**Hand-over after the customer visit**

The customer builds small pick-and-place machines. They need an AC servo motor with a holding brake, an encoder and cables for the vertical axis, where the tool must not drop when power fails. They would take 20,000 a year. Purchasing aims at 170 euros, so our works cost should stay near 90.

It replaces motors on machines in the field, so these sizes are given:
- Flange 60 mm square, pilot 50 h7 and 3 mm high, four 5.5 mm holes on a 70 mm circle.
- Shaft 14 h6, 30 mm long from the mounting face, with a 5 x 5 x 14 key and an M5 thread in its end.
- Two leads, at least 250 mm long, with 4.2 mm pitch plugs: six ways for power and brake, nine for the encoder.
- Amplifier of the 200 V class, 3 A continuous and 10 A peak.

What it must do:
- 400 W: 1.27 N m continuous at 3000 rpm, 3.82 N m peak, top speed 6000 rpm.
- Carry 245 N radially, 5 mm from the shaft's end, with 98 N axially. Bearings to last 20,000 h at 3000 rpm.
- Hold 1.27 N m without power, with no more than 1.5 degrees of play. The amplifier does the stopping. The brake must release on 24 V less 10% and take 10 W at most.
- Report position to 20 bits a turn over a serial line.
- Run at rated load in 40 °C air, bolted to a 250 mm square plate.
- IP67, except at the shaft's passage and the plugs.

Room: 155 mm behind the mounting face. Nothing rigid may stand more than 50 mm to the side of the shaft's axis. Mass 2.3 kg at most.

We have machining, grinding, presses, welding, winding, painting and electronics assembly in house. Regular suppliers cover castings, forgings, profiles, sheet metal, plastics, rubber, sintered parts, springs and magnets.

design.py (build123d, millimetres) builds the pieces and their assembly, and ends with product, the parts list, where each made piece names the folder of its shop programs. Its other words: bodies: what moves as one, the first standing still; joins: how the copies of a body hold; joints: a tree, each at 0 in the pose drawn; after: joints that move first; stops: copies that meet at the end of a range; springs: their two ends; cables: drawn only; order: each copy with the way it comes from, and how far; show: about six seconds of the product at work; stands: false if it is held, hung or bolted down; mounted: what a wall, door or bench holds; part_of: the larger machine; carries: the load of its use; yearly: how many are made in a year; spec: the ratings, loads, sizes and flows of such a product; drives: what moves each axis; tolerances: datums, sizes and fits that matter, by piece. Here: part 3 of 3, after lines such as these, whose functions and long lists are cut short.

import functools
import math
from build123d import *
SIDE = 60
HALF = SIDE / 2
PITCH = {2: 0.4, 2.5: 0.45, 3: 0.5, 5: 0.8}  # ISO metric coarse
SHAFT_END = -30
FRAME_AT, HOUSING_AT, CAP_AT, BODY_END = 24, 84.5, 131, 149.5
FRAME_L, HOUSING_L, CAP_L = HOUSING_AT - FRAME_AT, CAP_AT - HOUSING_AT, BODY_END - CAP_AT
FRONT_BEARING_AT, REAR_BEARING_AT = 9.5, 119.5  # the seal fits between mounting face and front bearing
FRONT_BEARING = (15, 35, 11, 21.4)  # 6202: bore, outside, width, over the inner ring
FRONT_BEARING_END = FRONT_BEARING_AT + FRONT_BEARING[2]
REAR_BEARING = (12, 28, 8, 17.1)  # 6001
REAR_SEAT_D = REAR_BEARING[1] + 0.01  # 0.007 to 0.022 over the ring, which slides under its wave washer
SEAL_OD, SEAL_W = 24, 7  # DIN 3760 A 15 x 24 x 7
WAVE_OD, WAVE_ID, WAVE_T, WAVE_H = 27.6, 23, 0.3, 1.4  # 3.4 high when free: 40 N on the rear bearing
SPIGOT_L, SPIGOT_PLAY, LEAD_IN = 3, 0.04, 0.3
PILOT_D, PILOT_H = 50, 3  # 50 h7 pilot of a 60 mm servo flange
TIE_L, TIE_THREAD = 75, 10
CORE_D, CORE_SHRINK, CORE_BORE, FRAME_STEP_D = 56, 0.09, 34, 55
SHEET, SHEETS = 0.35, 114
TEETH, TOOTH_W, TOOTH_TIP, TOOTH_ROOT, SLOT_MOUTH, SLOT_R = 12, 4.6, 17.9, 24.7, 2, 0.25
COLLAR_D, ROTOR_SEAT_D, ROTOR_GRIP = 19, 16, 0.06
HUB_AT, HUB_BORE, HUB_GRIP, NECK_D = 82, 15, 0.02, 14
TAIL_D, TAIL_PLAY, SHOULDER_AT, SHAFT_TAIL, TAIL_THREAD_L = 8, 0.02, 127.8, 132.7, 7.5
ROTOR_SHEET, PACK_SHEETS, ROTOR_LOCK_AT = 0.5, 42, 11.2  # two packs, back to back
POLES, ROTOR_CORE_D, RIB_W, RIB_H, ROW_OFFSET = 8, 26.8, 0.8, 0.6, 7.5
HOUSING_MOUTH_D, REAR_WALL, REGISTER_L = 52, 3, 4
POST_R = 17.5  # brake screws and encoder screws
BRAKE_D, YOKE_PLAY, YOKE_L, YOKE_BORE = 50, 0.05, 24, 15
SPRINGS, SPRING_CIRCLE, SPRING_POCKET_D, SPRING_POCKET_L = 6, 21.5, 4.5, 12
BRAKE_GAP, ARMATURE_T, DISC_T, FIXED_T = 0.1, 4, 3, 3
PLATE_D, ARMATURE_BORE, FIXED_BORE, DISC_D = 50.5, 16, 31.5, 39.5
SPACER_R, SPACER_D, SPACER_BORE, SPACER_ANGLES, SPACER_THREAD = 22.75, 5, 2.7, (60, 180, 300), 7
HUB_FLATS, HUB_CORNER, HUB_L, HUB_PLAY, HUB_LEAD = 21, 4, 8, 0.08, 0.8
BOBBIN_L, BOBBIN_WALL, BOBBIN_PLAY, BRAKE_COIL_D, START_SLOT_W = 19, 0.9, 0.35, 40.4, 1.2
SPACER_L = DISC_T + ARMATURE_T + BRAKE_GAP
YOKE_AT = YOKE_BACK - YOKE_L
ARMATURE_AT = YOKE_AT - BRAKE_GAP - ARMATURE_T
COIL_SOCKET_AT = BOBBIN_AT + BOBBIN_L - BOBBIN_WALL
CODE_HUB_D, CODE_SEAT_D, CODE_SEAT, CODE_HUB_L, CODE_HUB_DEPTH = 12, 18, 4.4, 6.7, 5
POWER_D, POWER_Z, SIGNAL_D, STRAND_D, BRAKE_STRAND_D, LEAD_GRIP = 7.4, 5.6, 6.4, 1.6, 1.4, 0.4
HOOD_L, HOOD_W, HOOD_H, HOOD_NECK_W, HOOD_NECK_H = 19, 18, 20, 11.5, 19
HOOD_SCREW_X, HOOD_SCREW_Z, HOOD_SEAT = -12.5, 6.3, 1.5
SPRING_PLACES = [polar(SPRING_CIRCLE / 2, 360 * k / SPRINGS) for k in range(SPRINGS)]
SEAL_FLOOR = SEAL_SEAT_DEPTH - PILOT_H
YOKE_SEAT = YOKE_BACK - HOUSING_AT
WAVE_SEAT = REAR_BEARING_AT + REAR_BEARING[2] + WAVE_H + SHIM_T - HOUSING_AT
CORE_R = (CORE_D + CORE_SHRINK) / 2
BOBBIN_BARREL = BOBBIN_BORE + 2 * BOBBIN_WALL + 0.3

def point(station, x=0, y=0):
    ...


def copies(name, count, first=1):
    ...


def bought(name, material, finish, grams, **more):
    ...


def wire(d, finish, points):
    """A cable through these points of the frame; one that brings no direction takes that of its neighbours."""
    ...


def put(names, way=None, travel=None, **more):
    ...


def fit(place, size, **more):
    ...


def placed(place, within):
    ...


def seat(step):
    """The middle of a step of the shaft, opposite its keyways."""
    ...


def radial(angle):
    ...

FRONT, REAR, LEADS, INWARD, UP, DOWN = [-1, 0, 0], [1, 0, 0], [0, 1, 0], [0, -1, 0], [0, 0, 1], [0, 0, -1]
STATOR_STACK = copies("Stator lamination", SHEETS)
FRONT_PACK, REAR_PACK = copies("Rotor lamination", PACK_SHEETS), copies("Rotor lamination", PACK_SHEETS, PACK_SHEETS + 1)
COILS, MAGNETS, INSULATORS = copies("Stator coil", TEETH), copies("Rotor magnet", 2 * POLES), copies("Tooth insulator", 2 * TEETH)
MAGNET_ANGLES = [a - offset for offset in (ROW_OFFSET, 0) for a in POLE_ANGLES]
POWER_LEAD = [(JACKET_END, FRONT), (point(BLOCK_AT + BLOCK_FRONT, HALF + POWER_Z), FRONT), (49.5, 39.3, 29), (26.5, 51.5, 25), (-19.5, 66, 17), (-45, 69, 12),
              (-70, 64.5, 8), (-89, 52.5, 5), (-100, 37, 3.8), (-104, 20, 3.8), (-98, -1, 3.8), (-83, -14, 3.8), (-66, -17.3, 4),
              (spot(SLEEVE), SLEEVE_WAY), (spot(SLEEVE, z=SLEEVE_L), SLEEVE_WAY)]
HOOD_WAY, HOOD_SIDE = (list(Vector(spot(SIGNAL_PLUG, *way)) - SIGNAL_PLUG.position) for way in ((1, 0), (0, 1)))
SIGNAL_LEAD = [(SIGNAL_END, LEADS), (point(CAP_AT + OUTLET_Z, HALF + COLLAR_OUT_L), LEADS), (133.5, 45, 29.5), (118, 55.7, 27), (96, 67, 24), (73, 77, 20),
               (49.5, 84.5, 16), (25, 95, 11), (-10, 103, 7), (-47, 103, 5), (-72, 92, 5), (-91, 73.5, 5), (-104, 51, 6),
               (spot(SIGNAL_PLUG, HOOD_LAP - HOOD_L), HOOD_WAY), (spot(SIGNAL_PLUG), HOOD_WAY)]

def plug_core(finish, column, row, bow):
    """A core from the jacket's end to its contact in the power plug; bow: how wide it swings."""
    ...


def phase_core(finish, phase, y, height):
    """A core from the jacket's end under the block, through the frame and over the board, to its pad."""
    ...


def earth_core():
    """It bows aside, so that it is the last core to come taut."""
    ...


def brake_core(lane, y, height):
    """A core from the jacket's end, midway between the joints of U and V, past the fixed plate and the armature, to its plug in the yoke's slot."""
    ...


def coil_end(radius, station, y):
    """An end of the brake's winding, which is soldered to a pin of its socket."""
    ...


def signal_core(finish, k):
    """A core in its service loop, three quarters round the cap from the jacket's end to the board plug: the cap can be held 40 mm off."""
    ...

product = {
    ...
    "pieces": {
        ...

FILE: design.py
        "Encoder shim": bought("shim ring DIN 988 8 x 14 x 0.3", "steel", "bright steel", 0.25),
        "Front O-ring": {"bought": "ORING 53x1"},  # both spigot rings are stretched 1% into their grooves
        "Rear O-ring": {"bought": "ORING 54x1"},
        "Cap O-ring": {"bought": "ORING 48x1.5"},
        "Tie screw": bought("pan head screw M3 x 75, cross recess, 8.8, thread lock", "zinc steel", "zinc steel", 4.5,
                            threads=[{"male": True, "d": 3, "pitch": PITCH[3], "from": [0, 0, 20 - TIE_L], "to": [0, 0, -TIE_L]}]),
        "Cap screw, thread lock": {"bought": "ISO7045 M3x12"},
        "Earth screw": {"bought": "ISO7045 M3x6"},
        "Yoke screw, thread lock": {"bought": "ISO4762 M3x16"},
        "Hub screw, thread lock": {"bought": "ISO4762 M3x8"},
        "Plate screw, thread lock": {"bought": "ISO7045 M2.5x16"},
        "Board screw, thread lock": {"bought": "ISO7045 M2.5x12"},
        "Block screw, thread lock": {"bought": "ISO7045 M2.5x6"},
        "Clamp screw": {"bought": "TAPPING 2.2x6.5"},
        "Block washer": bought("plain washer ISO 7092 M2.5, 2.7 x 5 x 0.5", "zinc steel", "zinc steel", 0.06),
        "Earth washer": bought("spring lock washer M3, DIN 7980, square section, 3.1 x 5.6 x 1", "zinc steel", "zinc steel", 0.1),
        "Earth terminal": bought("bare crimp ring terminal 0.5 to 1 mm2, M3, 5.5 x 11", "copper", "tin", 0.3),
        "Board socket": bought("JST GH board socket SM05B-GHS-TB, 5 ways, 1 A, 105 C", "PA6", "#e8e2d0 plastic", 0.2),
        "Board plug": bought("JST GH wire plug GHR-05V-S, 5 ways, 1 A, 105 C", "PA6", "white plastic", 0.1),
        "Brake socket": bought("keyed socket with solder pins, 2 ways, 2 mm pitch, 2 A, 125 C", "PA6", "#e8e2d0 plastic", 0.12),
        "Brake plug": bought("keyed crimp plug, 2 ways, 2 mm pitch, 2 A, 125 C", "PA6", "white plastic", 0.1),
        "Power lead stop": bought("PVC stop collar, 105 C, moulded on a 7.4 mm jacket, 10.8 x 9 x 2.5", "PVC", "black plastic", 0.18),
        "Lead sleeve": bought("heat-shrink sleeve 9.5 mm, shrunk", "rubber", "black rubber", 0.3),
        "Power plug": bought("wire-to-wire plug, 6 ways, 4.2 mm pitch, 600 V 9 A", "PA6", "#26282c plastic", 4),
        "Encoder plug": bought("wire-to-wire plug, 9 ways, 4.2 mm pitch, with cable clamp hood", "PA6", "#26282c plastic", 5),
        "Encoder plug hood": bought("wire-to-wire plug, 9 ways, 4.2 mm pitch, with cable clamp hood", "PA6", "#26282c plastic", 5,
                                    threads=[{"male": False, "d": 2, "pitch": PITCH[2], "from": [HOOD_SCREW_X, 0, z], "to": [HOOD_SCREW_X, HOOD_SEAT - HOOD_NECK_W / 2, z]}
                                             for z in (-HOOD_SCREW_Z, HOOD_SCREW_Z)]),
        "Hood screw": {"bought": "ISO7045 M2x8"},
        "Hot-surface sign": bought("self-adhesive hot-surface warning sign ISO 7010 W017, 25 mm, PET", "PET", "#f5c400 plastic", 0.04),
    },
    "bodies": {
        "frame": ["Front flange-1", "Stator frame-1", "Brake housing-1"],
        # the friction disc turns with the rotor, but floats along its hub by half the brake's gap
        "rotor": ["Shaft-1", "Key-1", "Shaft circlip-1", "Front bearing inner-1", "Rear bearing inner-1", *FRONT_PACK, *REAR_PACK, *MAGNETS, "Magnet wrap-1",
                  *copies("Balance ring", 2), "Hub key-1", "Brake hub-1", "Friction disc-1", "Encoder shim-1", "Encoder hub-1", "Encoder disc-1",
                  "Hub screw, thread lock-1"],
        "armature": ["Brake armature-1"],
    },
    "joins": [
        # a shrink fit, 0.03 to 0.13 tight, with the frame at 180 C; rated heat takes 0.04 of it, so the dowel (139 N at peak torque) and the potting hold the core too
        *[[sheet, "Stator frame-1", "press"] for sheet in STATOR_STACK],
        ["Core dowel-1", "Stator frame-1", "press"], ["Slot grommet-1", "Stator frame-1", "press"],
        *[[name, STATOR_STACK[0 if k < TEETH else -1], "press"] for k, name in enumerate(INSULATORS)],  # each peg passes six sheets
        *[[coil, "Connection board-1", "solder"] for coil in COILS],
        *[[coil, insulator, "linked"] for coil, insulator in zip(COILS, INSULATORS)],
        *[[name, "Front potting-1", "glue"] for name in COILS + copies("Slot liner", TEETH)],
        ["Front potting-1", STATOR_STACK[0], "glue"], ["Rear potting-1", STATOR_STACK[-1], "glue"],
        ["Front potting-1", "Stator frame-1", "glue"], ["Rear potting-1", "Stator frame-1", "glue"],
        *[[sheet, "Shaft-1", "press"] for sheet in FRONT_PACK + REAR_PACK],
        # each magnet clings to the 42 sheets under it, and is glued to them too
        *[[name, (FRONT_PACK if k < POLES else REAR_PACK)[PACK_SHEETS // 2], "magnet"] for k, name in enumerate(MAGNETS)],
        *[["Magnet wrap-1", name, "glue"] for name in MAGNETS],
        ["Balance ring-1", FRONT_PACK[-1], "glue"], ["Balance ring-2", REAR_PACK[-1], "glue"],
        *[[name, "Shaft-1", "press"] for name in ("Key-1", "Front bearing inner-1", "Rear bearing inner-1", "Brake hub-1")],
        ["Shaft circlip-1", "Shaft-1", "snap"], ["Bore circlip-1", "Front flange-1", "snap"], ["Oil seal-1", "Front flange-1", "press"],
        ["Brake bobbin-1", "Brake yoke-1", "glue"], ["Brake coil-1", "Brake bobbin-1", "linked"], ["Brake socket-1", "Brake bobbin-1", "glue"],
        ["Brake potting-1", "Brake bobbin-1", "glue"], ["Brake plug-1", "Brake socket-1", "press"],
        ["Encoder disc-1", "Encoder hub-1", "glue"], ["Board socket-1", "Encoder board-1", "solder"],
        ["Board plug-1", "Board socket-1", "press"],  # it also has a latch
        ["Cap bushing-1", "Encoder cap-1", "snap"], ["Label-1", "Stator frame-1", "glue"],
        ["Hot-surface sign-1", "Stator frame-1", "glue"],
        ["Stator frame-1", "Brake housing-1", "glue"],  # liquid sealant, since this joint runs under the lead block's gasket
    ],
    "joints": [
        {"name": "shaft", "type": "hinge", "on": "frame", "moves": "rotor", "at": point(0), "axis": REAR, "after": {"brake": BRAKE_GAP}},
        {"name": "brake", "type": "slide", "on": "frame", "moves": "armature", "at": point(ARMATURE_AT), "axis": REAR, "range": [0, BRAKE_GAP]},
    ],
    "stops": [{"joint": "brake", "at": 0, "between": ["Brake armature-1", "Friction disc-1"]},
              {"joint": "brake", "at": BRAKE_GAP, "between": ["Brake armature-1", "Brake yoke-1"]}],
    "springs": [{"copy": f"Brake spring-{k + 1}", "from": ["armature", point(YOKE_AT - BRAKE_GAP, x, y)], "to": ["frame", point(YOKE_AT + SPRING_POCKET_L, x, y)]}
                for k, (x, y) in enumerate(SPRING_PLACES)],
    # Shaft: 0.48 N m/A when hot, so 1.29 N m at 2.7 A and 3.82 at 8.7 A; 187 V at 6000 rpm.
    # Heat at rated load: copper 53 W, brake 6 W, iron and seal 9 W; on a 250 mm plate the frame stands 61 K over the air, so both leads have 105 C jackets.
    # The power lead's cores end on the hot winding, and are insulated with cross-linked PE, a 125 C grade.
    # Brake: 181 N of springs on two faces at 18.1 mm hold 2.3 N m, and 1.38 with a friction of only 0.21; its play is 0.95 degrees.
    # Hot on 21.6 V its coil pulls 456 N over the new gap, 384 N over the widest and 202 N over 0.22 mm, which allows 0.1 mm of wear.
    "drives": [{"joint": "shaft", "by": [COILS[0], MAGNETS[0]], "rated": 1.27, "peak": 3.82, "speed": 36000, "brake": True}],
    # Supplies, all from the machine's cabinet:
    #   U, V, W: amplifier, 200 V class, 2.7 A rated, 8.7 A peak; power plug, 0.75 mm2 cores (red, white, black), connection board, 4 coils a phase in star.
    #   Earth: power plug, green core, ring terminal on the brake housing.
    #   Brake: 24 V, 0.35 A through the amplifier's brake relay and its clamp diode; power plug, two blue cores, brake plug and socket, brake coil.
    #   Encoder: 5 V, 0.1 A and one RS-485 pair with shield; encoder plug, board plug, encoder board, which makes its own 3.3 V.
    #   Fuses and overload cut-out are the amplifier's. The stop circuit cuts it and the 24 V, and the springs apply the brake.
    "cables": [
        wire(POWER_D, "black rubber", POWER_LEAD),
        wire(SIGNAL_D, "black rubber", SIGNAL_LEAD),
        plug_core("red plastic", 1, 1, 0), plug_core("white plastic", 1, -1, 0.1), plug_core("black plastic", 1, 0, 0.3),
        plug_core("green plastic", -1, 0, 0.6), plug_core("blue plastic", -1, 1, 1), plug_core("blue plastic", -1, -1, 0.9),
        phase_core("red plastic", 0, -2, 0.2), phase_core("white plastic", 1, 1.5, -1.3), phase_core("black plastic", 2, 2, 0.5),
        earth_core(),
        brake_core(1, 0, -1.8), brake_core(-1, -1.6, -1.4),
        coil_end(BOBBIN_BARREL / 2 + 0.6, COIL_SOCKET_AT + 0.1, 0), coil_end(BRAKE_COIL_D / 2 - 0.2, COIL_SOCKET_AT - 0.6, 1),
        *[signal_core(colour + " plastic", k) for k, colour in enumerate(("grey", "white", "blue", "black", "red"), -2)],
    ],
    "order": [
        {"group": "flange", "steps": [
            put("Front flange-1"),
            put(["Front bearing outer-1", "Front bearing inner-1"], REAR, 25),
            put("Bore circlip-1", REAR, 15),
            put("Front O-ring-1", REAR, 10)]},
        put("@flange"),
        {"group": "stator", "steps": [
            put(STATOR_STACK[0]),
            *[put(sheet, REAR, 10) for sheet in STATOR_STACK[1:]],
            # the stack is opened at its hinges for lining and winding, and rolled shut on a mandrel
            put(copies("Slot liner", TEETH), REAR, 48),
            put(INSULATORS[:TEETH], FRONT, 10),
            put(INSULATORS[TEETH:], REAR, 10),
            put(COILS, in_place="wound"),
            put("Connection board-1", REAR, 10),
            put("Stator frame-1", FRONT, 65),
            put("Core dowel-1", LEADS, 10),
            # the power lead joins here: its cores pass gasket and grommet, U, V and W are soldered through the frame's open end,
            # and the blue pair's contacts are pushed into the brake plug; the lead hangs on the stator until its block is screwed down
            put("Slot grommet-1", LEADS, 10),
            put(["Front potting-1", "Rear potting-1"], in_place="poured")]},
        put("@stator", REAR, 15),

        {"group": "rotor", "steps": [
            put("Shaft-1"),
            put("Balance ring-1", REAR, 110),
            {"group": "front pack", "steps": [put(FRONT_PACK[0]), *[put(sheet, FRONT, 5) for sheet in FRONT_PACK[1:]]]},
            put("@front pack", REAR, 105),
            {"group": "rear pack", "steps": [put(REAR_PACK[0]), *[put(sheet, REAR, 5) for sheet in REAR_PACK[1:]]]},
            put("@rear pack", REAR, 85),
            *[put(name, radial(angle), 15) for name, angle in zip(MAGNETS, MAGNET_ANGLES)],
            put("Balance ring-2", REAR, 65),
            put("Magnet wrap-1", in_place="wound"),
            put("Hub key-1", LEADS, 10),
            put("Brake hub-1", REAR, 55),
            {"group": "brake", "steps": [
                put("Brake yoke-1"),
                {"group": "magnet coil", "steps": [put("Brake bobbin-1"), put("Brake coil-1", in_place="wound"), put("Brake socket-1", LEADS, 10)]},
                put("@magnet coil", FRONT, 25),
                put("Brake potting-1", in_place="poured"),
                put(copies("Brake spring", SPRINGS), FRONT, 20),
                put("Brake armature-1", FRONT, 15),
                put(copies("Brake spacer", 3), FRONT, 15),
                put("Friction disc-1", FRONT, 15),
                put("Fixed plate-1", FRONT, 15),
                put(copies("Plate screw, thread lock", 3), FRONT, 20)]},  # with the disc centred on a mandrel, where the springs then hold it
            put("@brake", REAR, 55),  # in sight: the shaft is turned until the hub enters the disc
            put(["Rear bearing outer-1", "Rear bearing inner-1"], REAR, 20)]},  # pressed by its inner ring, with the shaft's collar on the anvil
        # the rotor is guided between centres through the stator, and pressed by its tail; a sleeve in the empty seal bore backs the front inner ring
        put("@rotor", REAR, 125),
        put("Shaft circlip-1", FRONT, 45),
        put("Oil seal-1", FRONT, 45),
        put("Key-1", LEADS, 10),
        put("Brake plug-1", path=[[-8, 0, 0], [0, 15, 0]]),
        {"group": "housing", "steps": [
            put("Brake housing-1"),
            put("Bearing shim-1", FRONT, 55),
            put("Wave washer-1", FRONT, 55),
            put("Rear O-ring-1", FRONT, 10)]},
        put("@housing", REAR, 60),  # it slides over yoke and bearing, with no press
        put(copies("Yoke screw, thread lock", 3), REAR, 20),  # brake released through its lead, so that the yoke is drawn to its seat
        put(copies("Tie screw", 4), REAR, 120),
        put("Encoder shim-1", REAR, 15),
        put("Encoder hub-1", REAR, 15),
        put("Hub screw, thread lock-1", REAR, 15),
        put("Encoder disc-1", REAR, 10),  # pushed true to 0.005 under a camera while the shaft turns; then its glue is cured
        put("Encoder base-1", REAR, 15),
        {"group": "board", "steps": [put("Encoder board-1"), put("Board socket-1", REAR, 10)]},
        put("@board", REAR, 15),
        # the board is set over the track by the sensor's signal; the sensor then learns what eccentricity is left, and the poles' zero
        put(copies("Board screw, thread lock", 3), REAR, 15),
        put("Cap O-ring-1", REAR, 20),
        # the encoder lead's small plug goes through the bare hole, and the bushing, which is on the lead, follows it
        {"group": "cap", "steps": [put("Encoder cap-1"), put("Cap bushing-1", LEADS, 15), put("Lead clamp-1", FRONT, 15), put(copies("Clamp screw", 2), FRONT, 15)]},
        put("Board plug-1", DOWN, 10),  # while the cap hangs on the service loop
        put("@cap", REAR, 25),
        put(copies("Cap screw, thread lock", 4), REAR, 30),
        put("Earth terminal-1", LEADS, 10),
        put("Earth washer-1", LEADS, 10),
        put("Earth screw-1", LEADS, 10),
        put("Block gasket-1", LEADS, 10),
        put("Block bushing-1", LEADS, 10),
        put("Power lead stop-1", LEADS, 15),
        put("Lead block-1", LEADS, 20),
        put(copies("Block washer", 4), LEADS, 15),
        put(copies("Block screw, thread lock", 4), LEADS, 20),
        put("Label-1", UP, 10),
        put("Hot-surface sign-1", INWARD, 10),
        # the leads come with their sleeve and plugs on them
        put(["Encoder plug-1", "Encoder plug hood-1"], UP, 30),
        put(copies("Hood screw", 2), HOOD_SIDE, 15),
        put("Lead sleeve-1", FRONT, 20),
        put("Power plug-1", FRONT, 30),
    ],
    "show": [{"move": {"brake": BRAKE_GAP}, "seconds": 0.4}, {"move": {"shaft": 1080}, "seconds": 2.2}, {"move": {"shaft": 990}, "seconds": 0.6},
             {"move": {"shaft": 900}, "seconds": 0.6}, {"move": {"shaft": 0}, "seconds": 1.8}, {"move": {"brake": 0}, "seconds": 0.4}],
    "tolerances": {
        # flange, frame, housing, yoke and shaft each hold their length to 0.05, but the front bearing's shoulder, 9.5 behind the mounting face, has only the general +-0.2:
        # the brake's hub, the wave washer and the encoder's shim may see +-0.45, more than the shims span; the shoulder must be held to 0.05 too, still to be drawn, which leaves +-0.3
        "Front flange": {"general": "ISO 2768-mK", "datums": [[0, HALF - 2, 0], [PILOT_D / 2, 0, -PILOT_H / 2]], "features": [
            fit([PILOT_D / 2, 0, -PILOT_H / 2], "h7"),
            fit([FRONT_BEARING[1] / 2, 0, FRONT_BEARING_AT + FRONT_BEARING[2] / 2], "H7", position=0.03, ra=0.8),
            fit([SEAL_OD / 2, 0, SEAL_FLOOR - SEAL_W / 2], "H8", position=0.05),
            fit([(FRAME_STEP_D - SPIGOT_PLAY) / 2, 0, FRAME_AT + 2], "js7", position=0.03),
            placed([0, HALF - 1.5, FRAME_AT], 0.05)]},
        "Stator frame": {"general": "ISO 2768-mK", "datums": [[0, HALF - 1, 0], [-CORE_D / 2, 0, FRAME_L / 2]], "features": [
            fit([-CORE_D / 2, 0, FRAME_L / 2], "H6"),
            fit([-FRAME_STEP_D / 2, 0, SPIGOT_L], "H7", position=0.03),
            placed([0, HALF - 1, FRAME_L], 0.05)]},
        "Brake housing": {"general": "ISO 2768-mK", "datums": [[0, HALF - 1, 0], [(CORE_D - SPIGOT_PLAY) / 2, 0, -2]], "features": [
            fit([(CORE_D - SPIGOT_PLAY) / 2, 0, -2], "js7"),
            fit([REAR_SEAT_D / 2, 0, YOKE_SEAT + REAR_BEARING[2] / 2], [-0.003, 0.012], position=0.03, ra=0.8),
            fit([BRAKE_D / 2, 0, YOKE_SEAT - REGISTER_L / 2], "H7", position=0.05),
            placed([REAR_SEAT_D / 2 + 1.5, 0, YOKE_SEAT], 0.05), placed([WAVE_OD / 2 - 1, 0, WAVE_SEAT], 0.05), placed([POST_R, 0, HOUSING_L], 0.05)]},
        "Shaft": {"general": "ISO 2768-mK", "datums": [[-COLLAR_D / 2 + 1, 0, FRONT_BEARING_END], seat(1)], "features": [
            fit(seat(0), "h6", position=0.02, ra=0.8),
            fit(seat(1), [-0.004, 0.004], ra=0.4), fit(seat(6), [-0.004, 0.004], position=0.01, ra=0.8),  # k5
            fit(seat(3), "js6", position=0.02), fit(seat(4), "js6", position=0.02), fit(seat(7), "js6", position=0.01),
            placed([-NECK_D / 2 + 0.6, 0, REAR_BEARING_AT], 0.05), placed([-TAIL_D / 2 - 1, 0, SHOULDER_AT], 0.05),
            placed([-HUB_BORE / 2 - 0.1, 0, HUB_AT], 0.05)]},
        "Stator lamination": {"features": [fit([-CORE_R, 0, SHEET / 2], [-0.04, 0.04])]},  # as blanked, over the die's life
        "Rotor lamination": {"features": [fit([-ROTOR_SEAT_D / 2, 0, ROTOR_SHEET / 2], [-0.03, 0.03])]},
        "Brake hub": {"features": [fit([-HUB_BORE / 2, 0, HUB_L / 2], "JS6")]},
        "Brake yoke": {"datums": [[-POST_R, 0, YOKE_L]], "features": [fit([-(BRAKE_D - YOKE_PLAY) / 2, 0, YOKE_L - REGISTER_L / 2], "js7"), placed([0, SPACER_R, 0], 0.05)]},
        # these three set the brake's gap to 0.1 +-0.03
        "Friction disc": {"datums": [[DISC_D / 2 - 2, 0, 0]], "features": [placed([DISC_D / 2 - 2, 0, DISC_T], 0.015)]},
        "Brake armature": {"datums": [[0, DISC_D / 2, 0]], "features": [placed([0, DISC_D / 2, ARMATURE_T], 0.01)]},
        "Brake spacer": {"datums": [[SPACER_D / 2 - 0.5, 0, 0]], "features": [placed([SPACER_D / 2 - 0.5, 0, SPACER_L], 0.005)]},
        "Encoder hub": {"general": "ISO 2768-fH", "datums": [[CODE_HUB_D / 2 - 0.8, 0, 0], [TAIL_D / 2, 0, CODE_HUB_DEPTH / 2]], "features": [
            fit([TAIL_D / 2, 0, CODE_HUB_DEPTH / 2], "H7"), placed([CODE_SEAT_D / 2 - 1, 0, CODE_SEAT], 0.02)]},
    },
    "carries": [{"on": ["Shaft-1"], "newtons": 245}],
    "stands": False,
    "mounted": ["Front flange-1"],
    "part_of": "machine axis",
    "spec": {
        # the mass is an estimate, with leads; IP67 is the rating of all but the shaft's passage and the plugs
        "size": [None, None, SIDE], "grams": 2055, "volts": 200, "watts": 400, "ip": 67, "rpm": 6000,
        "mates": [["Front flange-1", "PCD 70"], ["Shaft-1", "M5"]],
        "loads": [{"on": "Shaft-1", "newtons": 245, "way": [0, 0, -1], "at": point(SHAFT_END + 5)},
                  {"on": "Shaft-1", "newtons": 98, "way": REAR, "at": point(SHAFT_END)}, {"joint": "shaft", "newton_metres": 3.82}],
    },
}
